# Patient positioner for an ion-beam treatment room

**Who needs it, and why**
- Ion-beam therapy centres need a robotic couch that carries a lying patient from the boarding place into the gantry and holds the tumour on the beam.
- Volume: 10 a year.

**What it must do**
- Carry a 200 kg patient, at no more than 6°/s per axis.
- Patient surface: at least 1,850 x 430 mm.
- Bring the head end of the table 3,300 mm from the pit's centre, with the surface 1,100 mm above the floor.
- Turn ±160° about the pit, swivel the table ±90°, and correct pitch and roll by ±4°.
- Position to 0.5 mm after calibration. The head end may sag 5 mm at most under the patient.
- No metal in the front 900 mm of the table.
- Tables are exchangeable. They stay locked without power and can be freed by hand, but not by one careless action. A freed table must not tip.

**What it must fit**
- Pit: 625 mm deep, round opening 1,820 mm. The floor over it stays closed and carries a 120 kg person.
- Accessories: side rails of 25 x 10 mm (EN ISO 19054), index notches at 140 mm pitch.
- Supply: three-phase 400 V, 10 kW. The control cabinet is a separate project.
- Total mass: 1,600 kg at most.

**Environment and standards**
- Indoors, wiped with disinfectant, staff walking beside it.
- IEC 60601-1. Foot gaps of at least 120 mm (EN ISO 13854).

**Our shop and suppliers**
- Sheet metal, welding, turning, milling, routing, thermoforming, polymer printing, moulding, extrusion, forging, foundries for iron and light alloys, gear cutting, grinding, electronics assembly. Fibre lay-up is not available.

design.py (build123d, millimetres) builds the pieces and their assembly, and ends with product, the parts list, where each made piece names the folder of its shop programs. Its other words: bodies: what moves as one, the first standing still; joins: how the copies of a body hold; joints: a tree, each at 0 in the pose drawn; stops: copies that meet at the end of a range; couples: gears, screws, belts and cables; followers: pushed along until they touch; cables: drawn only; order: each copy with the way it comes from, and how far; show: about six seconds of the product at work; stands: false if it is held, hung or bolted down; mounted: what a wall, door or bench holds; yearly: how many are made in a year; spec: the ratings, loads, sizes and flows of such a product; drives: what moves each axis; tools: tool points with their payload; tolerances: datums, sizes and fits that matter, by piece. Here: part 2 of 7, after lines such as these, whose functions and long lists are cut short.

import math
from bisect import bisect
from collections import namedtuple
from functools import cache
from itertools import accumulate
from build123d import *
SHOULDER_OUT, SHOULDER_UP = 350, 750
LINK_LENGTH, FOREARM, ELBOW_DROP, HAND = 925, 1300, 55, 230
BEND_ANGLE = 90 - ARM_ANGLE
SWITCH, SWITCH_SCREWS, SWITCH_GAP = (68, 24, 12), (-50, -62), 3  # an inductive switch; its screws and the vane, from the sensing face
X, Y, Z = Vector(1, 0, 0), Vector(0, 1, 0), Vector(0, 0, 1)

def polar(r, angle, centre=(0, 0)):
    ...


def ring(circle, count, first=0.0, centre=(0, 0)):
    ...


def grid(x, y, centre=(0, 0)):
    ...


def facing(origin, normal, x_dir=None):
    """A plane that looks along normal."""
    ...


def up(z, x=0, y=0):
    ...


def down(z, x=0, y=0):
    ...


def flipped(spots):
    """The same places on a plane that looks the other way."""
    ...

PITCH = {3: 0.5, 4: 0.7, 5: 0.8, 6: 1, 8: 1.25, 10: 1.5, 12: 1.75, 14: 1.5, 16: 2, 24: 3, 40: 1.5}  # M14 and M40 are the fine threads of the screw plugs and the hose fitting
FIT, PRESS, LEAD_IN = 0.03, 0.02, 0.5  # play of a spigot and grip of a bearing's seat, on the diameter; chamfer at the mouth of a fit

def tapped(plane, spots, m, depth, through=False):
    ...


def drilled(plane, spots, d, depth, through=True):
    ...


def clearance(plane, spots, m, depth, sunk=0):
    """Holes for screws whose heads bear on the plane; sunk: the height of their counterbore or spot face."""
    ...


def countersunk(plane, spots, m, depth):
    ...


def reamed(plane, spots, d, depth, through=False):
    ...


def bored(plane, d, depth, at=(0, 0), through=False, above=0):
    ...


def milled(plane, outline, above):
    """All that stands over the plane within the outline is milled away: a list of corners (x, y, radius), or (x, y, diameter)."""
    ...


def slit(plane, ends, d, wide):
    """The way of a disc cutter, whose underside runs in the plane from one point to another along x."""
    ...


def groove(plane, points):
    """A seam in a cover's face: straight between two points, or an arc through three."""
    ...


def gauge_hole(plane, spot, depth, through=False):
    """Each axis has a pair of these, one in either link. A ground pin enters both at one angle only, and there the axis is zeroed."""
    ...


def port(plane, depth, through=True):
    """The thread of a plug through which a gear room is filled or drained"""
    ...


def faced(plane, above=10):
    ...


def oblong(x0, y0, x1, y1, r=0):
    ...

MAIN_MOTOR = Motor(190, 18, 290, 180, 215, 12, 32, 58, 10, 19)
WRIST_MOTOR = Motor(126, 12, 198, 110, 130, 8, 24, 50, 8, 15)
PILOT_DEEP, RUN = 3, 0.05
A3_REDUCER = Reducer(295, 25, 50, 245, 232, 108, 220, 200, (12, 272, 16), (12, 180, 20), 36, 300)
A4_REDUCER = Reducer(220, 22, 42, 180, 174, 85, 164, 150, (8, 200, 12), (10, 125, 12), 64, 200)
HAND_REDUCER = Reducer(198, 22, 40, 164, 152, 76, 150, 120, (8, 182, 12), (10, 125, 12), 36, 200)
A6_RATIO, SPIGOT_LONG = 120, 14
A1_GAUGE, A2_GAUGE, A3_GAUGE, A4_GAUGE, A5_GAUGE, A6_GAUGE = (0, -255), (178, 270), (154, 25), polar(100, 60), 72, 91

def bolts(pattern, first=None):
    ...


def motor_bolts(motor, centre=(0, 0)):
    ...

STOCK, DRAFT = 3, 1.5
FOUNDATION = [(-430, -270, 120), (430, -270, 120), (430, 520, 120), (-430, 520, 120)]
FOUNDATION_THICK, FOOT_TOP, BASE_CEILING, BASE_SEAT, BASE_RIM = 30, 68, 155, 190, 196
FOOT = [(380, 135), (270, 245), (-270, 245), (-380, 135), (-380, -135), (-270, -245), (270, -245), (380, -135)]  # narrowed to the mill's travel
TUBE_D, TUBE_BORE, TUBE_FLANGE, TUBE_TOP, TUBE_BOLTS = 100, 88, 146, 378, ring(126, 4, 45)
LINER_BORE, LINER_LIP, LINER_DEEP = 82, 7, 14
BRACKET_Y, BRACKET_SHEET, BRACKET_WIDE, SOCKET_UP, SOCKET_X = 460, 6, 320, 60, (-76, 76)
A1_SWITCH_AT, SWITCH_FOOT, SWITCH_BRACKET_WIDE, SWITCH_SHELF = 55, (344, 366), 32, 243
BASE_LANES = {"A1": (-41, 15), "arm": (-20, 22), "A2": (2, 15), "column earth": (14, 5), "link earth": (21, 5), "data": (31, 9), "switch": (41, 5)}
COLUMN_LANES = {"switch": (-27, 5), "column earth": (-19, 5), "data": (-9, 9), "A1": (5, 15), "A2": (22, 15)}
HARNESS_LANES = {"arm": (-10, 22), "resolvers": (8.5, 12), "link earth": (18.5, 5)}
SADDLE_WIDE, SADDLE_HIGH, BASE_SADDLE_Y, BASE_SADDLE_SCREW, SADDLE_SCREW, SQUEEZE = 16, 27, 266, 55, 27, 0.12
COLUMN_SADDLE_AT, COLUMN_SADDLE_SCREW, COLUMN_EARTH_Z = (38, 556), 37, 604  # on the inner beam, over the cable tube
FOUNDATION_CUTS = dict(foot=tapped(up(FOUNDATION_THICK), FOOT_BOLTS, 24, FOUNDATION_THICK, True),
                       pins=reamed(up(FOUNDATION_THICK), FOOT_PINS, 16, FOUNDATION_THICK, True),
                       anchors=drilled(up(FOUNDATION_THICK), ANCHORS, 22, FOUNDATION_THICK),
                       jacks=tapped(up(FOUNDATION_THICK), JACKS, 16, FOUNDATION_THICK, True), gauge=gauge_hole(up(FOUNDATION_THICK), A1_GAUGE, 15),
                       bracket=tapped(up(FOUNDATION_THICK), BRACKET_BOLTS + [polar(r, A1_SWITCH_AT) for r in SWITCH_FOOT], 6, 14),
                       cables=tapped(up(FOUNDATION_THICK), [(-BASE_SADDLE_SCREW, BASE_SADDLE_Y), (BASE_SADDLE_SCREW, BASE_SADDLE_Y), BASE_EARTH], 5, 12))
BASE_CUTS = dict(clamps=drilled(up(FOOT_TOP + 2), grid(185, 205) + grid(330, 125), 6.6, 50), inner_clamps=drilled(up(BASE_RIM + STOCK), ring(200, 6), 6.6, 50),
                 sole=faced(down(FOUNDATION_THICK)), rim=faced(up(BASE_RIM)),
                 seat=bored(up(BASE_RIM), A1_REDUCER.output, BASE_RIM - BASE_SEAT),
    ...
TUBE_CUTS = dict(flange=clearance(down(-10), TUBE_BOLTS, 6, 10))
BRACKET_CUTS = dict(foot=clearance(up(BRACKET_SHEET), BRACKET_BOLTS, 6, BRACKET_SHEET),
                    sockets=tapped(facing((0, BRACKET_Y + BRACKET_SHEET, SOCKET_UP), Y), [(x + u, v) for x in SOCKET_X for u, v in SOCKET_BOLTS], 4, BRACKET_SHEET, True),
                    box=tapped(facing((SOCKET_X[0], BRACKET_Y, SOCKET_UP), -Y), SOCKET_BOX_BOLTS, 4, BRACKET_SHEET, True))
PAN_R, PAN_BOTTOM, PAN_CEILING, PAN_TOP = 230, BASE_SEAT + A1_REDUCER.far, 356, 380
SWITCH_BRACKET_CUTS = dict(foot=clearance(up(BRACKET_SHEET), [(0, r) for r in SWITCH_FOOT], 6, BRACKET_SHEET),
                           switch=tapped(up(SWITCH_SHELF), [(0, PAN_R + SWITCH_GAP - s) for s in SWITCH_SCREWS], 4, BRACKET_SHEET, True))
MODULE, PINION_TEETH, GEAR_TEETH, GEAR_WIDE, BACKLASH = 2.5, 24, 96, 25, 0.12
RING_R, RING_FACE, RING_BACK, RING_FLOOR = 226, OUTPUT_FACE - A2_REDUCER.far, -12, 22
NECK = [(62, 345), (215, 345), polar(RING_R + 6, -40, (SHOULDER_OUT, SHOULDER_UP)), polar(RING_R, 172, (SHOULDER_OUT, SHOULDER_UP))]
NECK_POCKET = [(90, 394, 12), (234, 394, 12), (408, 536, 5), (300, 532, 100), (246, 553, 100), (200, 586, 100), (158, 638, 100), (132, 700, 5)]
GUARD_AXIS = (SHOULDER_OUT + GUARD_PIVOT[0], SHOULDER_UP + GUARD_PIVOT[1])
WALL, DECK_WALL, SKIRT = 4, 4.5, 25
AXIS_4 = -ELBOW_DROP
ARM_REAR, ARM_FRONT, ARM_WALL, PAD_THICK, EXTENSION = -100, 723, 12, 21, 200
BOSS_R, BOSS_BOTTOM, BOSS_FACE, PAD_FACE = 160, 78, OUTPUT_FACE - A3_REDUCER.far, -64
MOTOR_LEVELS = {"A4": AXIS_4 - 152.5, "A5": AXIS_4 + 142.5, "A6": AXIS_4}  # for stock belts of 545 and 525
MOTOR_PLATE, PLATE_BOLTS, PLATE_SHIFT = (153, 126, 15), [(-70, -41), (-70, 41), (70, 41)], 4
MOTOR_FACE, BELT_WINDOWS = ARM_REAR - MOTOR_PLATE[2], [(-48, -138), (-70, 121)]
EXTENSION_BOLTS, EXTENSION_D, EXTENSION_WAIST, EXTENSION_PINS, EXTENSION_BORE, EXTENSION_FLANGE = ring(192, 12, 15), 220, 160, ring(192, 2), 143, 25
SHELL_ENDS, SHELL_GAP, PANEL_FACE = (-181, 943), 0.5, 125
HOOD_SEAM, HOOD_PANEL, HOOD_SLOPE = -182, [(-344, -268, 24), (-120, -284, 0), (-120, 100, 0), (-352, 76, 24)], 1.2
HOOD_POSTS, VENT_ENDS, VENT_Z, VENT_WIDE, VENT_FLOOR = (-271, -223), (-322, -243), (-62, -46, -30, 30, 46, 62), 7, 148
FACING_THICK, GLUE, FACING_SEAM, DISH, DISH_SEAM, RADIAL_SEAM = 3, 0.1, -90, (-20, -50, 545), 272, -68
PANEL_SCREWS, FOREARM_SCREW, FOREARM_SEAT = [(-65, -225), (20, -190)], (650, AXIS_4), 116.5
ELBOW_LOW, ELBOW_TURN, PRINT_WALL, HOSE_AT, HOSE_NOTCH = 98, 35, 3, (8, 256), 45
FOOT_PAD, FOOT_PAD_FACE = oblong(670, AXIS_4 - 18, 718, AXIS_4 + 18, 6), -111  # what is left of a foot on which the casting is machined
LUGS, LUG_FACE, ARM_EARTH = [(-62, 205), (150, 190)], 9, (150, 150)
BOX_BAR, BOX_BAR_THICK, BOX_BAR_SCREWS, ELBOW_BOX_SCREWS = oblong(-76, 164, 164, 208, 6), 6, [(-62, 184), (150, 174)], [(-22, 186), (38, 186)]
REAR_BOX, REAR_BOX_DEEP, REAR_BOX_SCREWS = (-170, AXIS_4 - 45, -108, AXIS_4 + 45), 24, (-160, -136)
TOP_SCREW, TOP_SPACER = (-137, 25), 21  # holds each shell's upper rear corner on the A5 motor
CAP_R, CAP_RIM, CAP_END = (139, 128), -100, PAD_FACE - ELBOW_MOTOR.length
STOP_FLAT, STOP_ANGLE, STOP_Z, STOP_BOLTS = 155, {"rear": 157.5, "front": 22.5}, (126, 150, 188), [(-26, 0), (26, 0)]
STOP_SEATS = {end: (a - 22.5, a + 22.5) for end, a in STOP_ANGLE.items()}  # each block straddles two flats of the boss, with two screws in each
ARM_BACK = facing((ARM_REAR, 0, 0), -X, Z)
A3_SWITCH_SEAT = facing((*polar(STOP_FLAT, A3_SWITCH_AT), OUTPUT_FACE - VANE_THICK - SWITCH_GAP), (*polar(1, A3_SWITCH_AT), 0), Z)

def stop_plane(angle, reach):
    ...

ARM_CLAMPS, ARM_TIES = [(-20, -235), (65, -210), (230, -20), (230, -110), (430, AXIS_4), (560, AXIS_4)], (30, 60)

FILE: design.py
ARM_CUTS = dict(
    boss=faced(up(BOSS_FACE)), spigot=bored(up(BOSS_FACE), A3_REDUCER.spigot, SPIGOT_LONG + 2), case=tapped(up(BOSS_FACE), bolts(A3_REDUCER.case_bolts, 0), 12, 23),
    gauge=gauge_hole(up(BOSS_FACE), polar(A3_GAUGE[0], A3_GAUGE[1] + 90), 10),
    **{f"flat {a:g}": milled(Plane((0, 0, STOP_Z[0] - 1), x_dir=(*polar(1, a), 0), z_dir=Z), oblong(STOP_FLAT, -70, STOP_FLAT + 40, 70), 35) for pair in STOP_SEATS.values() for a in pair},
    **{f"stop {a:g}": tapped(stop_plane(a, STOP_FLAT), STOP_BOLTS, 12, 23) for pair in STOP_SEATS.values() for a in pair},
    switch_flat=milled(Plane((0, 0, STOP_Z[0] - 26), x_dir=A3_SWITCH_SEAT.z_dir, z_dir=Z), oblong(STOP_FLAT, -70, STOP_FLAT + 22, 70), 60),
    switch=tapped(A3_SWITCH_SEAT, [(s, 0) for s in SWITCH_SCREWS], 4, 10),
    windows=drilled(down(-90), flipped(BELT_WINDOWS), 25, 48),
    right_clamps=drilled(up(100), ARM_CLAMPS, 6.6, 40), left_clamps=drilled(down(-100), flipped(ARM_CLAMPS), 6.6, 40),
    front_clamps=drilled(facing((ARM_FRONT, AXIS_4, 0), X), grid(ARM_TIES[1], ARM_TIES[0]), 6.6, 40), back_clamps=drilled(ARM_BACK, grid(*ARM_TIES, (0, AXIS_4)), 6.6, 14),
    foot=milled(down(FOOT_PAD_FACE), oblong(664, -AXIS_4 - 30, 740, -AXIS_4 + 30), 12),
    pad=milled(down(PAD_FACE), oblong(-130, -98, 98, 98, 20), 4), pilot=bored(down(PAD_FACE), MAIN_MOTOR.pilot, PILOT_DEEP + 1),
    motor=tapped(down(PAD_FACE), motor_bolts(MAIN_MOTOR), 12, PAD_THICK, True), key_way=drilled(down(PAD_FACE), [(-80, -AXIS_4)], 12, PAD_THICK),
    back=milled(ARM_BACK, oblong(-110, -330, BOSS_BOTTOM - 1, 200), 6),
    **{f"{a} pilot": bored(ARM_BACK, WRIST_MOTOR.pilot, 13, (0, w), True) for a, w in MOTOR_LEVELS.items()},
    adapter=tapped(ARM_BACK, motor_bolts(WRIST_MOTOR, (0, AXIS_4)), 8, 19),
    plates=tapped(ARM_BACK, [(-x, MOTOR_LEVELS[a] + y) for a in ("A4", "A5") for x, y in PLATE_BOLTS], 6, 16),
    front=faced(facing((ARM_FRONT, AXIS_4, 0), X)),
    dowels=reamed(facing((ARM_FRONT, AXIS_4, 0), X), EXTENSION_PINS, 10, 13),
    extension=tapped(facing((ARM_FRONT, AXIS_4, 0), X), EXTENSION_BOLTS, 10, 23),
    right_panel=tapped(up(PANEL_FACE - WALL), PANEL_SCREWS, 6, 14), left_panel=tapped(down(WALL - PANEL_FACE), flipped(PANEL_SCREWS), 6, 14),
    right_forearm=tapped(up(FOREARM_SEAT), [FOREARM_SCREW], 6, 14), left_forearm=tapped(down(-FOREARM_SEAT), flipped([FOREARM_SCREW]), 6, 14),
    lugs=tapped(up(LUG_FACE), LUGS + BOX_BAR_SCREWS, 6, 2 * LUG_FACE, True), earth=tapped(down(-LUG_FACE), flipped([ARM_EARTH]), 5, 2 * LUG_FACE, True))


def shell_cuts(side):
    face, spots = (up, list) if side > 0 else (lambda z: down(-z), flipped)
    back = (lambda z: down(z)) if side > 0 else (lambda z: up(-z))
    cuts = dict(panel=clearance(face(PANEL_FACE - 0.5), spots(PANEL_SCREWS), 6, WALL, 2), forearm=clearance(face(FOREARM_SEAT + 3), spots([FOREARM_SCREW]), 6, 4, 2),
                seat=milled(back(FOREARM_SEAT), (*(flipped if side > 0 else list)([FOREARM_SCREW])[0], 24), 3),
                elbow=milled(face(72), (0, 0, 2 * (BOSS_R + 3 if side > 0 else CAP_R[0] + 2)), 60),
                top=milled(facing((0, 108, 0), Y), oblong(-92, -48, 180, 12, 11) if side > 0 else oblong(-92, -12, 180, 104, 11), 80))
    # the opening round the elbow would run out to a feather edge at the top
    rim = milled(facing((0, 152, 0), Y), oblong(-66, -110, 66, -20, 11), 30) if side > 0 else milled(facing((0, 108, 0), Y), oblong(-62, 60, 84, 130, 11), 80)
    corner = facing((0, MOTOR_LEVELS["A5"] + WRIST_MOTOR.side / 2 + TOP_SPACER + WALL - 1, 0), Y)
    seam = groove(face(PANEL_FACE), spots([polar(DISH_SEAM, a) for a in (229, 238, 247)]))
    return dict(cuts, rim=rim, seam=seam, corner=clearance(corner, [(TOP_SCREW[0], -side * TOP_SCREW[1])], 6, WALL, 2))


HOOD_CUTS = {f"vent {z}": slit(facing((0, 0, z - math.copysign(VENT_WIDE / 2, z)), Z * z, X), [(x, math.copysign(VENT_FLOOR + 50, z)) for x in VENT_ENDS], 100, VENT_WIDE) for z in VENT_Z}
HOOD_SPACERS = (56, 57)
for u, long in zip(HOOD_POSTS, HOOD_SPACERS):
    seat = WRIST_MOTOR.side / 2 + long + WALL - 0.5
    HOOD_CUTS.update({f"right {long}": clearance(up(seat), [(u, AXIS_4)], 6, 5, 3), f"left {long}": clearance(down(-seat), [(u, -AXIS_4)], 6, 5, 3)})
for name, side in (("right", 1), ("left", -1)):
    field = Plane((HOOD_SEAM, 0, side * PANEL_FACE), X.rotate(Axis.Y, -side * HOOD_SLOPE), Z.rotate(Axis.Y, -side * HOOD_SLOPE) * side)
    HOOD_CUTS[f"{name} seam"] = groove(field, [(u - HOOD_SEAM, side * w) for u, w in (polar(DISH_SEAM, a) for a in (196, 211, 226))])
    HOOD_CUTS[f"{name} radial seam"] = groove(field, [(u - HOOD_SEAM, side * RADIAL_SEAM) for u in (HOOD_SEAM - 4, -284)])

# ---------------------------------------------------------------- wrist drive
PULLEY_TEETH, PULLEY_D, PULLEY_WIDE, PULLEY_HUB, BELT_WIDE, BELT_THICK = 48, 75.2, 22, 12, 20, 1.5  # AT5
GROOVE_FLOOR, GROOVE_DEEP, GROOVE_FLANK = 2.7, 1.1, 25  # the AT5 groove of ISO 17396, without the radii of its corners
PULLEY_SCREW, GUIDE_D, GUIDE_BORE, GUIDE_THICK = PULLEY_HUB + 5, 82, 66, 1
KEYWAY = {20: (6, 12.8), 24: (8, 15.3), 30: (6, 16.9), 32: (10, 19.3), 45: (6, 24.4)}  # DIN 6885: width, floor from the axis
OUTER_TUBE, MIDDLE_TUBE, INNER_SHAFT = (45, 4.5, -60, 939), (30, 4, -111, 1040), (20, 0, -129, 1135)  # diameter, wall, from, to
TUBE_PLAY = 0.04  # comes off the outside of each tube, which slides through its bearings and hubs
OUTER_NEEDLES, INNER_NEEDLES = (37, 12), (26, 12)  # seats of two HK3012 in the A4 tube, and of HK2012 at the rear of the A5 tube
# Each passes a wider way, and is pressed into a finished seat against a shoulder at this depth.
NEEDLE_DEEP, NEEDLE_WAY, BUSH_DEEP, BUSH_WAY, SHAFT_BUSH = 216, 37.2, 265, 23.5, (23, 20)
SHAFT_SEAL, TUBE_SEAL, SEAL_GRIP, SEAL_LIP = (30, 20, 7), (26, 20, 4), 0.2, 0.6  # outside, shaft and width of the lip seals; their oversize in the seat and on the shaft
KEY, TUBE_KEY, COUPLING_KEY = (6, 20, 6.5), (6, 20, 4, 2.4), (6, 14, 6, 3.5)  # side, length, floor from the axis; width, length, height, depth in the shaft
A5_PULLEY_AT, A4_PULLEY_AT, A4_MOTOR_PULLEY_AT = -97, -25, -71
ADAPTER_LONG, ADAPTER_D, COUPLING_AT, COUPLING = 80, 150, -165, (48, 53, 35)
COUPLING_SCREW = 17
ADAPTER_CUTS = dict(bolts=clearance(up(ADAPTER_LONG), motor_bolts(WRIST_MOTOR), 8, ADAPTER_LONG),
                    box=tapped(facing((ADAPTER_D / 2, 0, 0), X), [(0, ARM_REAR - u) for u in REAR_BOX_SCREWS], 5, 13))
COUPLING_CUTS = dict(motor=tapped(facing((0, COUPLING[0] / 2, COUPLING_SCREW), Y), [(0, 0)], 6, 15, True))
EXTENSION_CUTS = dict(dowels=reamed(down(0), EXTENSION_PINS, 10, 13), arm=clearance(up(EXTENSION_FLANGE), EXTENSION_BOLTS, 10, EXTENSION_FLANGE),
                      case=tapped(up(EXTENSION), bolts(A4_REDUCER.case_bolts), 8, 17), gauge_way=drilled(up(EXTENSION), [A4_GAUGE], 8, 70))
MITRE_TEETH, MITRE_FACE, MITRE_BACK, MITRE_SCREW = 24, 12, 48, 40
APEX = {"A5": -240, "A6": -225}  # for stock belts of 720 and 690
ROLLER_D, ROLLER_LIFT, ROLLER_THROW = 40, 8, 5  # an eccentric roller lifts one run of each wrist belt by 3 to 13, which takes up 1.4 of its length
ROLLER_Y, A4_INPUT_SCREW = (PULLEY_D - ROLLER_D) / 2 + ROLLER_LIFT, -95


def keyseat(wide, long, floor, z):
    return milled(facing((floor, 0, z), X), oblong(-wide / 2, -long / 2, wide / 2, long / 2, wide / 2), 5)


# Each long shaft has a key at either end; these are their places along the arm.
OUTER_KEYS = {"rear": A4_PULLEY_AT - 12, "front": ARM_FRONT + EXTENSION + A4_REDUCER.far + A4_INPUT_SCREW + 3}
MIDDLE_KEYS, INNER_KEYS = {"rear": A5_PULLEY_AT + PULLEY_SCREW, "front": FOREARM + APEX["A5"] - 36}, {"rear": -120, "front": FOREARM + APEX["A6"] + 36}
OUTER_TUBE_CUTS, MIDDLE_TUBE_CUTS = ({f"{end} keyseat": keyseat(*TUBE_KEY[:2], d / 2 - TUBE_KEY[3], u - start) for end, u in places.items()}
                                     for (d, _, start, _), places in ((OUTER_TUBE, OUTER_KEYS), (MIDDLE_TUBE, MIDDLE_KEYS)))
INNER_SHAFT_CUTS = {"rear keyseat": keyseat(*COUPLING_KEY[:2], INNER_SHAFT[0] / 2 - COUPLING_KEY[3], INNER_KEYS["rear"] - INNER_SHAFT[2]),
                    "front keyseat": keyseat(*KEY, INNER_KEYS["front"] - INNER_SHAFT[2]),
                    "clamps": drilled(facing((INNER_SHAFT[0] / 2, 0, 0), X), [(0, z) for z in (60, 200, 1000, 1110)], 5.5, INNER_SHAFT[0]),  # hold it while its keyseats are cut
                    "end": tapped(up(INNER_SHAFT[3] - INNER_SHAFT[2]), [(0, 0)], 8, 20)}
# The A6 driver is located by a ball bearing right behind it, in a cartridge in the housing's nose; the shaft's rear end slides on its key. From the gear's apex:
NOSE_SEAT, NOSE_END, NOSE_BOLTS, NOSE_FLANGE, NOSE_BORE = 68, 74, grid(46, 12), (110, 72), 35
NOSE_CUTS = dict(bolts=clearance(up(NOSE_END), NOSE_BOLTS, 6, NOSE_END - NOSE_SEAT))
CASE_REAR = ARM_FRONT + EXTENSION + A4_REDUCER.far - FOREARM
CASE_WALL = 32  # the rear wall keeps the holes of the A4 output screws out of the gear room
CASE_R, FORK_INNER, FORK_OUTER, FORK_R, FORK_REAR = 74, 100, 128, 85, -320
FORK_BOLTS = [(x, s * y) for x, y in ((-305, 40), (-235, 61), (-184, 44)) for s in (-1, 1)]
FORK_PIN = [(-272, 56)]
COLLAR_SCREWS, COVER_SCREWS = (-280,), (-140, -40)
CARTRIDGE_SEAT, CARTRIDGE_END, CARTRIDGE_BOLTS, SEAL_SHOULDER = 80, 126, (86, 4, 45), 70
SHAFT_FROM, SHAFT_LONG, SHAFT_KEYS = 21, 140, (35, 144)
SHAFT_CUTS = {f"keyseat {k + 1}": keyseat(*KEY, z) for k, z in enumerate(SHAFT_KEYS)}
A5_OUTPUT, A6_OUTPUT, DRUM_R, NECK_R = 112, 188, 104, 99
CARTRIDGE_CUTS = dict(bolts=clearance(up(CARTRIDGE_SEAT + 12), ring(*CARTRIDGE_BOLTS), 6, 12))
CASE_BACK, CASE_NOSE = facing((CASE_REAR, 0, 0), -X), facing((APEX["A6"] + NOSE_SEAT, 0, 0), X)
CASE_CUTS = dict(back=faced(CASE_BACK), spigot=bored(CASE_BACK, 100, 4), bearing=bored(CASE_BACK.offset(-4), 55 - PRESS, 13),
                 lip=bored(CASE_BACK.offset(-17), 49, CASE_WALL - 16, through=True), carrier=tapped(CASE_BACK, bolts(A4_REDUCER.output_bolts), 10, 23),
                 gauge=gauge_hole(CASE_BACK, flipped([A4_GAUGE])[0], 10),
                 nose=faced(CASE_NOSE), cap=bored(CASE_NOSE, 70, 28, through=True), cartridge=tapped(CASE_NOSE, [(y, x) for x, y in NOSE_BOLTS], 6, 15, True),
                 filler=port(facing((-262, CASE_R, 0), Y), 18), drain=port(facing((-262, -CASE_R, 0), -Y), 18))
for name, face, apex in (("right", up, APEX["A6"]), ("left", lambda z: down(-z), APEX["A5"])):
    CASE_CUTS.update({f"{name} side": faced(face(FORK_INNER)), f"{name} recess": bored(face(FORK_INNER), 104, FORK_INNER - CARTRIDGE_SEAT, (apex, 0)),
                      f"{name} bore": bored(face(CARTRIDGE_SEAT), 70, 21, (apex, 0), True),
                      f"{name} cartridge": tapped(face(CARTRIDGE_SEAT), ring(*CARTRIDGE_BOLTS, (apex, 0)), 6, 15), f"{name} fork": tapped(face(FORK_INNER), FORK_BOLTS, 10, 21),
                      f"{name} pin": reamed(face(FORK_INNER), FORK_PIN, 10, 13)})
FORK_THICK = FORK_OUTER - FORK_INNER


def fork_cuts(drive):
    """A cheek of the wrist's fork, inner face at z = 0: the left one carries the A5 reducer's output, the right one the A6 belt's trunnion."""
    cuts = dict(pilot=bored(down(0), 60 + PRESS + FIT, FORK_THICK, (APEX[drive], 0), True), case=clearance(up(FORK_THICK - 11), FORK_BOLTS, 10, FORK_THICK - 11, 11),
                pin=reamed(up(FORK_THICK), FORK_PIN, 10, FORK_THICK, True), roller=tapped(up(FORK_THICK), [(APEX[drive] / 2 + ROLLER_THROW, ROLLER_Y)], 8, 16),
                **{f"covers {s}": tapped(facing((0, s * FORK_R, FORK_THICK / 2), Y * s), [(x, 0) for x in COLLAR_SCREWS + COVER_SCREWS], 5, 12) for s in (1, -1)})
    if drive == "A5":
        recess = A5_OUTPUT - FORK_INNER
        cuts.update(seat=bored(down(0), HAND_REDUCER.output, recess), centre=bored(down(recess), 46, FORK_THICK - recess, through=True),
                    output=clearance(up(FORK_THICK - 4), bolts(HAND_REDUCER.output_bolts), 10, FORK_THICK - 4 - recess, 4)._replace(head=22))
    else:
        cuts.update(seat=bored(down(0), 95 - PRESS, 18.1), centre=bored(down(18.1), 84, FORK_THICK - 18.1, through=True),
                    gauge=gauge_hole(up(FORK_THICK), (A5_GAUGE, 0), FORK_THICK, True))
    return cuts


TRAY_ANGLES, TRAY_SCREW_Z = (60, 90, 120), -92  # between the screws of the A6 reducer; from the flange's face
SWING_LEFT, SWING_TOP = down(HAND_REDUCER.far - A5_OUTPUT), facing((A6_OUTPUT - HAND_REDUCER.far, 0, 0), X)
SWING_CUTS = dict(left=milled(SWING_LEFT, (0, 0, 2 * DRUM_R + 1), 30), a5_spigot=bored(SWING_LEFT, HAND_REDUCER.spigot, SPIGOT_LONG + 2),
                  a5_case=tapped(SWING_LEFT, bolts(HAND_REDUCER.case_bolts), 8, 19),
                  right=milled(up(CARTRIDGE_SEAT), (0, 0, 2 * DRUM_R + 1), 22), bore=bored(up(CARTRIDGE_SEAT), 70, 21, through=True),
                  cartridge=tapped(up(CARTRIDGE_SEAT), ring(*CARTRIDGE_BOLTS), 6, 15), gauge=gauge_hole(up(CARTRIDGE_SEAT), polar(A5_GAUGE, -BEND_ANGLE), 10),
                  filler=port(facing((0, DRUM_R, 25), Y), 26), drain=port(facing((-DRUM_R, 0, 25), -X), 26),
                  top=faced(SWING_TOP), a6_spigot=bored(SWING_TOP, HAND_REDUCER.spigot, SPIGOT_LONG + 2), a6_case=tapped(SWING_TOP, bolts(HAND_REDUCER.case_bolts), 8, 19),
                  **{f"tray {a}": tapped(facing((HAND + TRAY_SCREW_Z, *polar(NECK_R, a + 90)), (0, *polar(1, a + 90))), [(0, 0)], 5, 11.5) for a in TRAY_ANGLES})

# wrist covers
WRIST_HALF, WRIST_R, WRIST_FULL, WRIST_SEAM, COVER_SEAT = 172, 112, 3, -264, FORK_R + 6
COLLAR_ROWS = [(x, -r, r, -half, half, n, 0) for x, r, half, n in (
    (-356, 123, 123, 2), (-342, 122, 127, 2.2), (-324, 119, 144, 2.7), (-302, 115, 164, 2.95), (-280, 113, 171, 3), (WRIST_SEAM - 1, WRIST_R, WRIST_HALF, WRIST_FULL))]
OPENING, CORD_D, CORD_LIFT = [(-212, -104, 90), (200, -104, 0), (200, 104, 0), (-212, 104, 90)], 10, 4.6
BEAD = [(20, 122), (0, 124), (-50, 128), (-110, 133), (-170, 136), (-215, 132), (-243, 116), (-254, 90), (-257, 60), (-257, 30), (-257, 0)]
COLLAR_LUG, WRIST_BOSS = (-312, 154, 22, 30), (78, 42, 44, 168)  # along, out, diameter, height; radius, angle, diameter, face

# ---------------------------------------------------------------- tool flange, coupler and table, from the flange's face
FLANGE_D, FLANGE_THICK, FLANGE_BORE = 200, HAND - A6_OUTPUT, 100  # ISO 9409-1-160-6-M10
FLANGE_BOLTS, FLANGE_PIN = ring(160, 6, 30), [polar(80, 0)]
FLANGE_CUTS = dict(output=clearance(up(-20), bolts(HAND_REDUCER.output_bolts), 10, FLANGE_THICK - 20, 20), tool=tapped(up(0), FLANGE_BOLTS, 10, 24),
                   pin=reamed(up(0), FLANGE_PIN, 10, 12), clamps=drilled(up(0), ring(180, 2, 60), 6.6, FLANGE_THICK + 5),
                   gauge=gauge_hole(up(0), (-A6_GAUGE, 0), FLANGE_THICK + 5, True))
POST_D, POST_TOP, COUPLER_THICK, COUPLER_PLATE = 190, 120, 30, (200, 400)
MODULE_D, MODULE_HIGH, MODULES, MODULE_BOLTS = 138, 40, [(0, -110), (0, 110)], (116, 4, 45)
MODULE_SPIGOT, STUD_SPIGOT = (36, 6), (25, 4)  # they locate the modules in the plate, and the studs in the subframe
COUPLER_TOP = POST_TOP + COUPLER_THICK
SUBFRAME_Z = COUPLER_TOP + MODULE_HIGH
COUPLER_BOX, COUPLER_FLOOR, COUPLER_RIM, COUPLER_LID = (244, 444), 60, 183, 3
COUPLER_POSTS, COUPLER_SIDE = grid(88, 80), COUPLER_PLATE[0] / 2
# A long pin under the table stands in a sleeve between the modules. With both modules open the table cannot tip
GUIDE_PIN, GUIDE_PIN_PLAY, GUIDE_PIN_HEAD, GUIDE_PIN_BOLTS = (45, 120), 0.4, (100, 10), ring(74, 6)
GUIDE_SLEEVE, GUIDE_COLLAR, GUIDE_SLEEVE_ENDS, POST_RECESS = 60, (74, 8), (80, SUBFRAME_Z - 2), 6
# The bar is the hand release. It swings out about a pin at its front, and its short arm draws a Bowden cable to each module, against their springs. A sprung bolt bars its way
# until the other hand lifts it. Sizes are from the pin
GRIP_PIVOT, GRIP_PIN, GRIP_SWING, GRIP_BAR, GRIP_PLAY = (84, 184), (8, 50), 30, (16, 12), 0.3
GRIP_OUT, GRIP_LONG, GRIP_CABLES, GRIP_ARM = 56, 364, (22, 30), -90 - GRIP_SWING / 2
GRIP_X, GRIP_Z, HANDLE = GRIP_PIVOT[0] + GRIP_OUT, POST_TOP - GRIP_PLAY - GRIP_BAR[1] / 2, (24, 26, -372, -270)  # the handle's width, height and ends
FORK_BLOCK, FORK_HIGH, FORK_WALL, FORK_SCREWS, SHEATH_DEEP = (-50, -42, 24, 22), 22, -19, [(-42, 2), (-29, -10)], 18
POCKET, POCKET_DEEP, POCKET_SCREWS = (-195, 73, -69, 154), 19, [(-170, 138), (-94, 138)]  # room for the fingers behind the handle
CATCH_Y, CATCH_WIDE, CATCH_BOLT, CATCH_LIFT, CATCH_JAW, CATCH_SCREWS = -55, 26, 8, 8, (121, 135), [(-6.5, 142), (6.5, 142)]
CATCH_X, CATCH_BACK = GRIP_X + (GRIP_BAR[0] + CATCH_BOLT) / 2 + 1, COUPLER_BOX[0] / 2
TILT_SWITCH, TILT_Y, TILT_SCREWS, TILT_LEAD_Z = (60, 40, 36), -160, [(-24, -14), (24, 14)], 92  # under the coupler plate
HOSE_ENTRY_ANGLE, HOSE_HOOD_AT, FITTING_Z, FITTING_MOUTH, FITTING_THREAD = 122, (152, 81), 36, 44, 40
HOSE_ENTRY = polar(143, HOSE_ENTRY_ANGLE)
TRAY_HOSE, TRAY_HALF, TRAY_HIGH, TRAY_FLARE = (213, -183), 23, 63, 9  # the hose's place in the trough; the trough's half width, height, and the lean of its outer wall
TRAY_ARC, TRAY_WEB, TRAY_WEB_Z, TRAY_EYE, TRAY_TURN = (-14, 180), (40, 140), -104, 150, 65
SLEEVE_R, SLEEVE_RIM = 106, (-12, 0.42)  # the rim's height, and how it rises to the rear


def radial(r, angle, z):
    return facing((*polar(r, angle), z), (*polar(1, angle), 0), Z)


TRAY_CUTS = {a: clearance(radial(SLEEVE_R + PRINT_WALL - 1, a, TRAY_SCREW_Z), [(0, 0)], 5, 10, 3) for a in TRAY_ANGLES}
ADAPTER_POST_CUTS = dict(bolts=clearance(up(POST_TOP), FLANGE_BOLTS, 10, POST_TOP), pin=reamed(down(0), FLANGE_PIN, 10, 14), top_pin=reamed(up(POST_TOP), FLANGE_PIN, 10, 12))
COUPLER_CUTS = dict(spigot=bored(down(0), FLANGE_BORE, POST_RECESS), sleeve=bored(down(POST_RECESS), GUIDE_SLEEVE, COUPLER_THICK - POST_RECESS, through=True),
                    post=clearance(up(COUPLER_THICK - 11), FLANGE_BOLTS, 10, COUPLER_THICK - 11, 11),
                    pin=reamed(down(0), FLANGE_PIN, 10, 14), **{f"seat {k + 1}": bored(up(COUPLER_THICK), MODULE_SPIGOT[0], MODULE_SPIGOT[1] + 1, c) for k, c in enumerate(MODULES)},
                    modules=tapped(up(COUPLER_THICK), [p for c in MODULES for p in ring(*MODULE_BOLTS, c)], 8, 17), cover=tapped(down(0), COUPLER_POSTS, 6, 14),
                    tilt=tapped(down(0, 0, TILT_Y), TILT_SCREWS, 4, 12),
                    fork=tapped(down(0, *GRIP_PIVOT), flipped(FORK_SCREWS), 6, 16), pivot=reamed(up(COUPLER_THICK), [GRIP_PIVOT], GRIP_PIN[0] - PRESS, COUPLER_THICK, True),
                    catch=tapped(facing((COUPLER_SIDE, CATCH_Y, -POST_TOP), X), CATCH_SCREWS, 6, 16), pocket=tapped(facing((COUPLER_SIDE, 0, -POST_TOP), X), POCKET_SCREWS, 5, 12))
COUPLER_COVER_CUTS = dict(posts=clearance(down(COUPLER_FLOOR), COUPLER_POSTS, 6, WALL), neck=milled(down(COUPLER_FLOOR + WALL + 1), (0, 0, POST_D + 4), 8),
                          hose=milled(down(COUPLER_FLOOR + WALL + 1), (HOSE_ENTRY[0], -HOSE_ENTRY[1], FITTING_THREAD + 1), 8),
                          latch=milled(facing((COUPLER_SIDE + 4, 0, 0), X), oblong(POCKET[0] - 1, POCKET[1] - 2, CATCH_Y + CATCH_WIDE / 2 + 2, POCKET[3] + 2, 5), 30),
                          bar=milled(facing((COUPLER_SIDE + 4, GRIP_PIVOT[1], GRIP_Z), X), oblong(-44, -8, 12, 8, 4), 30),
                          seam=groove(facing((0, -COUPLER_BOX[1] / 2, COUPLER_RIM + SKIRT), (0, *polar(1, 182))), [(0, 3 - SKIRT), (0, COUPLER_FLOOR + 12 - COUPLER_RIM - SKIRT)]))
SUBFRAME, TABLE_HIGH, TABLE_WIDE, TABLE_ENDS, SKIN = (320, 460, 25), 55, 490, (-757, 1323), 6
TABLE_Z, PIN_SEAT = SUBFRAME_Z + SUBFRAME[2], SUBFRAME[2] - GUIDE_PIN_HEAD[1]
# The top is a sandwich of two skins and a core of PMI foam, 75 kg/m3, bonded with epoxy. Ahead of the subframe a tapered keel of the same build doubles its depth.
# Beams and the keel's root end there
KEEL_ENDS, KEEL_ROOT, KEEL_DEEP, KEEL_HALF, KEEL_SCREWS = (SUBFRAME[1] / 2, 860), 280, 56, 132, [(-148, 0), (148, 0)]
KEEL_SLOPE, KEEL_TIP = KEEL_DEEP / (KEEL_ENDS[1] - KEEL_ENDS[0]), KEEL_ENDS[1] - 35
LOWER_SKIN, CORE_HALF, CORE_ENDS, CORE_LAYER = 5, 212, (-665, 1298), 20
CORE_Z = WALL + LOWER_SKIN
BEAM_X, TABLE_BEAM, TABLE_BOLTS = 138, (50, 2 * CORE_LAYER), [(x, y) for x in (-138, 138) for y in (-200, 0, 200)]
METAL_BEAM = (-640, SUBFRAME[1] / 2)
NOTCH_PITCH, NOTCH_FROM, RAIL, RAIL_ENDS, HEAD_RAIL_ENDS = 140, 290, (10, 25), (-640, 180), (790, 1300)  # side rails: the 25 x 10 section of EN ISO 19054
RAIL_X, RAIL_Z, RAIL_SCREWS, STAND_OFF, HEAD_RAIL_HIGH = 250, CORE_Z + CORE_LAYER, (-380, 0, 380), (20, 5), 36
RAIL_Y, STAND_OFF_LONG = sum(RAIL_ENDS) / 2, RAIL_X - BEAM_X - TABLE_BEAM[0] / 2
SHELL_HIGH, SHELL_HALF, SHELL_LEAN = TABLE_HIGH - SKIN, 232, 0.2
SUBFRAME_CUTS = dict(studs=clearance(up(SUBFRAME[2] - 12), MODULES, 12, SUBFRAME[2] - 12, 12), table=clearance(down(0), TABLE_BOLTS, 10, SUBFRAME[2]),
                     **{f"seat {k + 1}": bored(down(0), STUD_SPIGOT[0], STUD_SPIGOT[1] + 0.5, c) for k, c in enumerate(MODULES)},
                     head=bored(up(SUBFRAME[2]), *GUIDE_PIN_HEAD), pin=bored(up(PIN_SEAT), GUIDE_PIN[0] + 3, PIN_SEAT, through=True), pin_screws=tapped(up(PIN_SEAT), GUIDE_PIN_BOLTS, 8, PIN_SEAT, True),
                     keel=tapped(facing((0, KEEL_ENDS[0], SUBFRAME[2] / 2), Y), KEEL_SCREWS, 10, 18))
GUIDE_PIN_CUTS = dict(screws=countersunk(up(GUIDE_PIN_HEAD[1]), GUIDE_PIN_BOLTS, 8, GUIDE_PIN_HEAD[1]))
KEEL_CUTS = dict(screws=clearance(facing((0, KEEL_ROOT, -SUBFRAME[2] / 2), Y), KEEL_SCREWS, 10, KEEL_ROOT - KEEL_ENDS[0]))
TABLE_SPACER = (25, 10.5, CORE_Z)  # so that the screws clamp metal only
TABLE_SHELL_CUTS = dict(spacers=drilled(down(0), TABLE_BOLTS, TABLE_SPACER[0] + 1, WALL),
                        **{f"stand-offs {s}": drilled(facing((s * SHELL_HALF, RAIL_Y, RAIL_Z), s * X), [(y, 0) for y in RAIL_SCREWS], STAND_OFF[0] + 1, 12) for s in (1, -1)})
TABLE_BEAM_CUTS = dict(bolts=tapped(down(0), [(0, -y) for x, y in TABLE_BOLTS if x > 0], 10, 24),
                       **{f"rails {s}": tapped(facing((s * TABLE_BEAM[0] / 2, RAIL_Y, CORE_LAYER), s * X), [(y, 0) for y in RAIL_SCREWS], 8, 16) for s in (1, -1)})
RAIL_CUTS = dict(screws=countersunk(facing((RAIL[0], 0, 0), X), [(y, 0) for y in RAIL_SCREWS], 8, RAIL[0]))
HEAD_RAIL = [(0, 0), (12, 0), (12, -HEAD_RAIL_HIGH), (-SHELL_LEAN * HEAD_RAIL_HIGH, -HEAD_RAIL_HIGH)]  # bevelled to lie on the shell's side
HEAD_RAIL_LONG = HEAD_RAIL_ENDS[1] - HEAD_RAIL_ENDS[0]
HEAD_RAIL_CUTS = dict(holes=drilled(facing((12, 0, -HEAD_RAIL_HIGH / 2), X), [(70 * k, 0) for k in range(-3, 4)], 16, 20))


# ---------------------------------------------------------------- modelling helpers
def section(x, y0, y1, z0, z1, n, mid, slope, side):
    """The outline across X at x: y0 to y1 wide at height mid, z0 to z1 high. n: 2 an ellipse, 3 full, 6 nearly square; (above, below) if they differ. Both halves lean in from mid by slope, the draft."""
    y, half, edges = (y0 + y1) / 2, (y1 - y0) / 2, []
    for high, power in zip((z1 - mid, z0 - mid), n if isinstance(n, tuple) else (n, n)):
        if abs(high) < 1e-6:
            edges.append(Edge.make_line((x, y1, mid), (x, y0, mid)))
            continue
        lean = min(slope * abs(high), 0.6 * half)
        turns = [k * math.pi / 400 for k in range(401)]
        rise = [abs(math.sin(t)) ** (2 / power) if 0 < k < 400 else 0 for k, t in enumerate(turns)]
        fine = [Vector(x, y + (half - lean * r) * math.copysign(abs(math.cos(t)) ** (2 / power), math.cos(t)), mid + high * r) for t, r in zip(turns, rise)]
        run = [0, *accumulate((b - a).length for a, b in zip(fine, fine[1:]))]
        spots = [(bisect(run, s := run[-1] * k / 12) - 1, s) for k in range(1, 12)]
        points = [fine[0], *(fine[i] + (fine[i + 1] - fine[i]) * ((s - run[i]) / (run[i + 1] - run[i])) for i, s in spots), fine[-1]]
        ways = [Vector(0, -lean, way * high).normalized() * (run[-1] / 12) for way in (1, -1)]
        edges.append(Edge.make_spline(points, ways, parameters=list(range(13)), scale=False))
    return Wire([edges[side < 0], Edge.make_line((x, y0, mid), (x, y1, mid))] if side else edges)


def rounded(s, depth, how):
    """Rows that close the end s over depth: a "dome", a barrel about "y" or "z" (which narrows at its tip, for draft), or "flat" with an edge of that radius."""
    x, y0, y1, z0, z1, n, mid = s
    y, out = (y0 + y1) / 2, []
    for f in (0.12, 0.2, 0.3, 0.4, 0.5, 0.6, 0.7, 0.8, 0.87, 0.93, 0.97, 0.99, 1):
        fy, fz = {"dome": (f, f), "y": (1, f), "z": (f, 1 - (1 - f) ** 4 * 1.3), "flat": (1, 1)}[how]
        edge = abs(depth) * (1 - f) * (how == "flat")
        out.append((x + depth * (1 - math.sqrt(1 - f * f)), y + (y0 - y) * fy + edge, y + (y1 - y) * fy - edge, mid + (z0 - mid) * fz + edge, mid + (z1 - mid) * fz - edge, n, mid))
    return out


def even(rows):
    """Rows at even steps, on curves that pass through the given ones and never overshoot them: a loft through uneven sections bulges."""
    flat = [(*r[:5], *(r[5] if isinstance(r[5], tuple) else (r[5], r[5])), r[6]) for r in rows]
    steps = [math.hypot(b[0] - a[0], max(abs(v - u) for u, v in zip(a[1:5], b[1:5]))) for a, b in zip(flat, flat[1:])]
    rates = [[(v - u) / h for u, v in zip(a, b)] for a, b, h in zip(flat, flat[1:], steps)]
    slopes = [rates[0], *([2 * p * q / (p + q) if p * q > 0 else 0 for p, q in zip(a, b)] for a, b in zip(rates, rates[1:])), rates[-1]]
    out, count = [], min(max(round(sum(steps) / 15), 20), 40)
    for i in range(count):
        s, k = i * sum(steps) / (count - 1), 0
        while k < len(steps) - 1 and s > steps[k]:
            s, k = s - steps[k], k + 1
        t, h = s / steps[k], steps[k]
        r = [(1 + 2 * t) * (1 - t) ** 2 * a + t * (1 - t) ** 2 * h * p + t * t * (3 - 2 * t) * b + t * t * (t - 1) * h * q for a, b, p, q in zip(flat[k], flat[k + 1], slopes[k], slopes[k + 1])]
        out.append((*r[:5], (r[5], r[6]), r[7]))
    return out


def fuller(row, wall):
    """The fullness of a section's inside that keeps a formed wall even round its corners."""
    a, b = (row[2] - row[1]) / 2, row[4] - row[6]
    reach = lambda a, b, n, way: sum((size * part) ** (n / (n - 1)) for size, part in zip((a, b), polar(1, way))) ** (1 - 1 / n)
    return min((row[5] + k / 100 for k in range(100)), key=lambda n: max(abs(reach(a, b, row[5], way) - wall - reach(a - wall, b - wall, n, way)) for way in range(10, 90, 10)))


def laid(rows, wall, start, end, past):
    rows = [(*r[:5], r[5] if len(r) > 5 else 2.5, r[6] if len(r) > 6 else (r[3] + r[4]) / 2) for r in rows]
    if wall:
        slope = lambda k, i: (rows[min(k + 1, len(rows) - 1)][i] - rows[max(k - 1, 0)][i]) / (rows[min(k + 1, len(rows) - 1)][0] - rows[max(k - 1, 0)][0])
        rows = [(r[0], *(r[i] + wall * math.hypot(1, slope(k, i)) * (1 if i % 2 else -1) for i in range(1, 5)), fuller(r, wall) if wall == WALL else r[5], r[6]) for k, r in enumerate(rows)]
    for way, how in ((1, start), (-1, end)):
        first, rest = (rows[0], rows[1:]) if way > 0 else (rows[-1], rows[-2::-1])
        first = (first[0] + way * (wall if how else -past * bool(wall)), *first[1:])
        rows = ((rounded(first, way * max(how[0] - wall, 1), how[1]) if how else [first]) + rest)[::way]
    return even(rows)

def body(rows, wall=0.0, start=None, end=None, side=0, past=1.0, draft=1.5, at=Plane.XY):
    """A smooth solid along X through rows (x, y0, y1, z0, z1, n, mid); n and mid may be left off; mid = z0 (a flat bottom) is for solid bodies with square or dome ends only.
    start, end: (depth, "dome", "y", "z" or "flat") closes that end inside the first or last x, round or with an edge radius, and the next row lies further in than depth; None cuts it square and leaves it open.
    With wall: the room inside, which runs past an open end. side: 1 or -1 gives only what lies above or below mid; a room then reaches 1 past it, so that a half shell is the one less the other. at: where X, Y and Z lie."""
    rows = [(*r[:6], r[6] - side * bool(wall)) for r in laid(rows, wall, start, end, past)]
    near = [(rows[max(k - 1, 0)], rows[min(k + 1, len(rows) - 1)]) for k in range(len(rows))]
    steep = [min(math.hypot(1, max(abs(b[1] - a[1]), abs(b[2] - a[2])) / (b[0] - a[0])), 4) for a, b in near]
    return Solid.make_loft([at * section(*r, math.tan(math.radians(draft)) * s, side) for r, s in zip(rows, steep)])


def outline(corners):
    """A face from corners (x, y, radius), or a disc from (x, y, diameter)."""
    if not isinstance(corners, list):
        return Face(Wire.make_circle(corners[2] / 2, Plane((corners[0], corners[1], 0))))
    points, edges, ends = [Vector(*c[:2]) for c in corners], [], []
    for k, p in enumerate(points):
        r = corners[k][2] if len(corners[k]) > 2 else 0
        a, b = (points[k - 1] - p).normalized(), (points[(k + 1) % len(points)] - p).normalized()
        half = math.radians(a.get_angle(b)) / 2
        ends.append((p + a * (r / math.tan(half)), p + (a + b).normalized() * (r / math.sin(half) - r), p + b * (r / math.tan(half))) if r else (p, None, p))
    for k, (start, middle, end) in enumerate(ends):
        if (start - ends[k - 1][2]).length > 1e-6:
            edges.append(Edge.make_line(ends[k - 1][2], start))
        if middle is not None:
            edges.append(Edge.make_three_point_arc(start, middle, end))
    return Face(Wire(edges))


def inset(face, by):
    return Face(face.outer_wire().offset_2d(-by)) if by else face


def shrunk(corners, by):
    """The corners of a convex outline, moved inward."""
    points, out = [Vector(*c[:2]) for c in corners], []
    for k, p in enumerate(points):
        a, b = (points[k - 1] - p).normalized(), (points[(k + 1) % len(points)] - p).normalized()
        q = p + (a + b) * (by / a.cross(b).length)
        out.append((q.X, q.Y, corners[k][2] and corners[k][2] - by))
    return out


def prism(face, z0, z1, on=Plane.XY):
    return Solid.extrude(on * face.moved(Pos(0, 0, z0)), on.z_dir * (z1 - z0))


def drafted(face, z0, z1, on=Plane.XY, angle=DRAFT):
    """A prism that narrows from z0 toward z1."""
    far = inset(face, abs(z1 - z0) * math.tan(math.radians(angle)))
    return Solid.make_loft([on * face.outer_wire().moved(Pos(0, 0, z0)), on * far.outer_wire().moved(Pos(0, 0, z1))], True)


def turned(profile, on=Plane.XY):
    """A solid of revolution about the plane's normal, from corners (radius, z)."""
    return on * Solid.revolve(Plane.XZ * outline(profile), 360, Axis.Z)


def rod(d, z0, z1, at=(0, 0), on=Plane.XY, d1=None):
    return turned([(0, z0), (d / 2, z0), ((d1 or d) / 2, z1), (0, z1)], Plane(on.from_local_coords((*at, 0)), on.x_dir, on.z_dir))


def tube(d, bore, z0, z1):
    return turned([(bore / 2, z0), (d / 2, z0), (d / 2, z1), (bore / 2, z1)])


def block(x0, x1, y0, y1, z0, z1):
    return Solid.make_box(x1 - x0, y1 - y0, z1 - z0, Plane((x0, y0, z0)))


def behind(solid, origin, normal, by=0):
    """What lies behind a plane, moved in by a wall's thickness."""
    plane = Plane(origin, z_dir=normal).offset(-by)
    return solid.cut(prism(outline(oblong(-4000, -4000, 4000, 4000)), 0, 4000, plane)).solid()


def cutters(f):
    """The room that a machined feature leaves."""
    if f.outline:
        return [prism(outline(f.outline), 0, f.above, f.plane)]
    if f.kind == "groove":
        way = Edge.make_three_point_arc(*f.spots) if len(f.spots) == 3 else Edge.make_line(*f.spots)
        return [prism(Face(Wire([way]).offset_2d(f.d / 2)), -f.depth, 1, f.plane)]
    r, past = f.d / 2, 1 if f.through else 0
    wall = [(r, max(f.above, 0.01 if f.head else 1)), (r, -f.depth - past), (0, -f.depth - past)]
    if f.kind == "tap" and not f.through:
        core, floor = r - PITCH[f.d] / 2, -f.depth - 2 * PITCH[f.d]
        wall[-1:] = [(core, -f.depth), (core, floor), (0, floor)]
    elif f.kind == "cone":
        wall[-1] = (0, -f.depth - 0.3 * f.d)
    elif f.kind == "sink":
        wall[:1] = [(f.head / 2, 1), (f.head / 2, 0), (r, r - f.head / 2)]
    elif f.head:
        wall[:1] = [(f.head / 2, f.above), (f.head / 2, 0), (r, 0)]
    elif f.kind == "bore" and not f.through:
        wall[:1] = [(r + LEAD_IN, 1), (r + LEAD_IN, 0), (r, -LEAD_IN)]
    return [turned([(0, wall[0][1]), *wall], Plane(f.plane.from_local_coords((*p, 0)), f.plane.x_dir, f.plane.z_dir)) for p in f.spots]


def machine(cuts):
    """Cuts the features out of the part that is being built."""
    for feature in cuts.values():
        add(cutters(feature), mode=Mode.SUBTRACT, clean=False)


def on(frame, feature, lift=0):
    """A place for a screw or pin at each hole of a feature."""
    return [frame * feature.plane.location * Pos(*p, lift) for p in feature.spots]


def sector(inner, outer, start, end):
    """A part of a ring, between two angles."""
    arcs = [Edge.make_three_point_arc(*(polar(r, a) for a in (start, (start + end) / 2, end))) for r in (inner, outer)]
    return Face(Wire([*arcs, *(Edge.make_line(arcs[0] @ k, arcs[1] @ k) for k in (0, 1))]))


def folded(line, sheet, radius):
    """The section of a sheet that is bent along a centre line."""
    points = [Vector(*p) for p in line]
    ways = [(b - a).normalized() for a, b in zip(points, points[1:])]
    sides = []
    for side in (1, -1):
        corners = []
        for k, p in enumerate(points):
            a, b = ways[max(k - 1, 0)], ways[min(k, len(ways) - 1)]
            out, turn = Z.cross(a + b).normalized(), a.cross(b).Z
            q = p + out * (side * sheet / 2 / out.dot(Z.cross(a)))
            corners.append((q.X, q.Y, 0 if abs(turn) < 1e-6 else radius + sheet * (turn * side < 0)))
        sides.append(corners)
    return outline(sides[0] + sides[1][::-1])


def flank(radius, base, half):
    """Half the angle of an involute tooth at a radius; half is that at the base circle."""
    roll = math.acos(min(base / radius, 1))
    return half - math.tan(roll) + roll


def tooth_flank(teeth):
    """Radii and half angles up one flank of a 20 degree tooth."""
    pitch, pressure = MODULE * teeth / 2, math.radians(20)
    half = (math.pi * MODULE / 2 - BACKLASH) / (2 * pitch) + math.tan(pressure) - pressure
    return [(r, flank(r, pitch * math.cos(pressure), half)) for r in (pitch + MODULE * k for k in (-1.25, -0.7, -0.3, 0.1, 0.55, 1))]


def spur(teeth):
    edges, rise = [], tooth_flank(teeth)
    for k in range(teeth):
        near, far, after = ([Vector(*polar(r, 360 * n / teeth + side * math.degrees(a))) for r, a in rise] for n, side in ((k, -1), (k, 1), (k + 1, -1)))
        edges += [Edge.make_spline(near), Edge.make_line(near[-1], far[-1]), Edge.make_spline(far[::-1]), Edge.make_line(far[0], after[0])]
    return Face(Wire(edges))


def keyway(bore, z0, z1):
    wide, floor = KEYWAY[bore]
    return block(0, floor, -wide / 2, wide / 2, z0, z1)


def key(wide, z0, z1, floor, top):
    return prism(outline(oblong(-wide / 2, z0, wide / 2, z1, wide / 2)), floor, top, Plane.YZ)


def blended(solid, radius):
    """Rounds every inside corner."""
    hollow = []
    for edge in solid.edges():
        normals = [f.normal_at(edge @ 0.5) for f in solid.faces() if edge in f.edges()]
        if len(normals) == 2 and normals[0].get_angle(normals[1]) > 3 and solid.is_inside(edge @ 0.5 + (normals[0] - normals[1]).normalized() * 0.3):
            hollow.append(edge)
    return solid.fillet(radius, hollow) if hollow else solid


def shell(form, within):
    """A formed cover: its outer body less the tool, trimmed."""
    return form(0).cut(form(WALL)) & within


# ---------------------------------------------------------------- foundation and base
def make_foundation_plate():
    with BuildPart() as plate:
        extrude(outline(FOUNDATION), FOUNDATION_THICK, dir=Z)
        machine(FOUNDATION_CUTS)
    return plate.part


@cache
def base_body():
    sole, top = FOUNDATION_THICK - STOCK, BASE_RIM + STOCK
    with BuildPart() as base:
        add(drafted(outline([(*p, 30) for p in FOOT]), sole, FOOT_TOP + 2, angle=2))
        add(turned([(0, 60), (232, 60), (232 - 0.4, FOOT_TOP + 2), (214, 84, 12), (187, top), (0, top)]))
        add(drafted(outline(oblong(-68, 130, 68, 242, 14)), 60, 122, angle=2))  # roof of the cable tunnel
    return base.part


def base_room(over=1):
    """The hollow under the reducer, with the cable tunnel and the way of the tube."""
    sole, top = FOUNDATION_THICK - STOCK, BASE_RIM + STOCK
    room = turned([(0, sole - over), (188 - over / 20, sole - over), (188, sole), (160, BASE_CEILING - STOCK, 8), (47, BASE_CEILING - STOCK), (45.5, top + over), (0, top + over)])
    tunnel = outline(oblong(-50, 100, 50, 280, 10))
    return room.fuse(drafted(tunnel, sole, 104, angle=2), drafted(tunnel, sole, sole - over, angle=2))


@cache
def base_casting():
    with BuildPart() as base:
        add(base_body())
        add(base_room(), mode=Mode.SUBTRACT)
    return base.part


def make_base():
    with BuildPart() as base:
        add(base_casting())
        machine(BASE_CUTS)
    return base.part


TUBE_LONG = TUBE_TOP - BASE_CEILING
TUBE_PROFILE = [(TUBE_BORE / 2, -10), (TUBE_FLANGE / 2, -10), (TUBE_FLANGE / 2, 0), ((TUBE_D - FIT) / 2, 0), ((TUBE_D - FIT) / 2, TUBE_LONG - 3),
                (TUBE_D / 2 - 1, TUBE_LONG), (TUBE_BORE / 2, TUBE_LONG)]


def make_cable_tube():
    with BuildPart() as part:
        add(turned(TUBE_PROFILE))
        machine(TUBE_CUTS)
    return part.part


def make_tube_liner():
    """A bell mouth for either end of the tube, which keeps the twisting cables off its edge."""
    seat, bore, rim = TUBE_BORE / 2 - 0.3, LINER_BORE / 2, TUBE_D / 2 - 1
    with BuildPart() as liner:
        add(turned([(seat, 0), (rim, 0), (rim, LINER_LIP, 1), (bore, LINER_LIP, 6), (bore, -LINER_DEEP, 1.5), (seat - LEAD_IN, -LINER_DEEP), (seat, 1 - LINER_DEEP)]))
    return liner.part


BRACKET_LINE = [(BRACKET_Y + 52, BRACKET_SHEET / 2), (BRACKET_Y + BRACKET_SHEET / 2, BRACKET_SHEET / 2), (BRACKET_Y + BRACKET_SHEET / 2, SOCKET_UP + 34)]


def socket_window(x, y=0):
    return oblong(x - 54, y - 17.5, x + 54, y + 17.5, 2)


def make_socket_bracket():
    with BuildPart() as bracket:
        add(prism(folded(BRACKET_LINE, BRACKET_SHEET, BRACKET_SHEET), -BRACKET_WIDE / 2, BRACKET_WIDE / 2, Plane.YZ))
        add([prism(outline(socket_window(x)), -BRACKET_SHEET - 1, 1, BRACKET_CUTS["sockets"].plane) for x in SOCKET_X], mode=Mode.SUBTRACT)
        machine(BRACKET_CUTS)
    return bracket.part


SWITCH_BRACKET_LINE = [(378, BRACKET_SHEET / 2), (323, BRACKET_SHEET / 2), (323, SWITCH_SHELF - BRACKET_SHEET / 2), (276, SWITCH_SHELF - BRACKET_SHEET / 2)]


def make_switch_bracket():
    with BuildPart() as bracket:
        add(prism(folded(SWITCH_BRACKET_LINE, BRACKET_SHEET, BRACKET_SHEET), -SWITCH_BRACKET_WIDE / 2, SWITCH_BRACKET_WIDE / 2, Plane.YZ))
        machine(SWITCH_BRACKET_CUTS)
    return bracket.part


def saddle_holes(screw_at):
    return clearance(up(SADDLE_HIGH), [(-screw_at, 0), (screw_at, 0)], 5, SADDLE_HIGH)


def saddle(lanes, screw_at):
    """A bridge with a groove for each cable. The grooves are shallower than the cables, which are squeezed on the face below."""
    with BuildPart() as part:
        extrude(outline(oblong(-screw_at - 7, -SADDLE_WIDE / 2, screw_at + 7, SADDLE_WIDE / 2, 3)), SADDLE_HIGH, dir=Z)
        for x, d in lanes.values():
            deep = round((1 - SQUEEZE) * d, 1)
            add(prism(outline([(x - d / 2, -1, 0), (x + d / 2, -1, 0), (x + d / 2, deep, 0.45 * d), (x - d / 2, deep, 0.45 * d)]), -10, 10, Plane.XZ), mode=Mode.SUBTRACT)
        machine(dict(screws=saddle_holes(screw_at)))
    return part.part


def make_base_saddle():
    return saddle(BASE_LANES, BASE_SADDLE_SCREW)


def make_column_saddle():
    return saddle(COLUMN_LANES, COLUMN_SADDLE_SCREW)


def make_harness_saddle():
    return saddle(HARNESS_LANES, SADDLE_SCREW)


# ---------------------------------------------------------------- column
def roofed(solid, z0, z1, reach=PAN_R):
    """Gives the level faces at z0 and z1 their draft from the parting at x = 0."""
    lean = math.tan(math.radians(1.2))
    for side in (-1, 1):
        solid = behind(solid, (side * reach, 0, z1), (side * lean, 0, 1))
        solid = behind(solid, (side * reach, 0, z0), (side * lean, 0, -1))
    return solid


@cache
def column_body():
    ring_side = outline((SHOULDER_OUT, SHOULDER_UP, 2 * RING_R + 8))
    with BuildPart() as column:
        add(roofed(rod(2 * PAN_R, PAN_BOTTOM - 20, PAN_TOP + 20), PAN_BOTTOM - 1, PAN_TOP + 2))
        add(drafted(outline(oblong(-100, 338, 100, PAN_TOP + 8, 10)), 0, -254, Plane.YZ, 1.2))  # pad of the A1 motor
        for reach in (RING_FACE + STOCK, RING_BACK - STOCK):
            add(drafted(ring_side, 0, reach, Plane.YZ))
            add(drafted(outline([(*p, 10) for p in NECK]), 0, reach, Plane.YZ))
        for reach in (100, -100):
            add(drafted(outline(oblong(-266, 305, -190, 340, 6)), 0, reach, Plane.YZ))  # clamping ear
        add(drafted(outline(oblong(155, 360, 181, 500, 10)), 0, -90, Plane.YZ, 3))  # rib
        add(turned([(0, RING_FLOOR), (184, RING_FLOOR, 8), (186.5, RING_FACE + 5), (0, RING_FACE + 5)], facing((0, SHOULDER_OUT, SHOULDER_UP), X)), mode=Mode.SUBTRACT)
        add(drafted(outline(NECK_POCKET), RING_FACE + 5, RING_FLOOR, Plane.YZ, 1.5), mode=Mode.SUBTRACT)
        add(rod(70, 10, RING_FACE + STOCK, GUARD_AXIS, Plane.YZ, 62))  # boss of the guard's axle
    return column.part
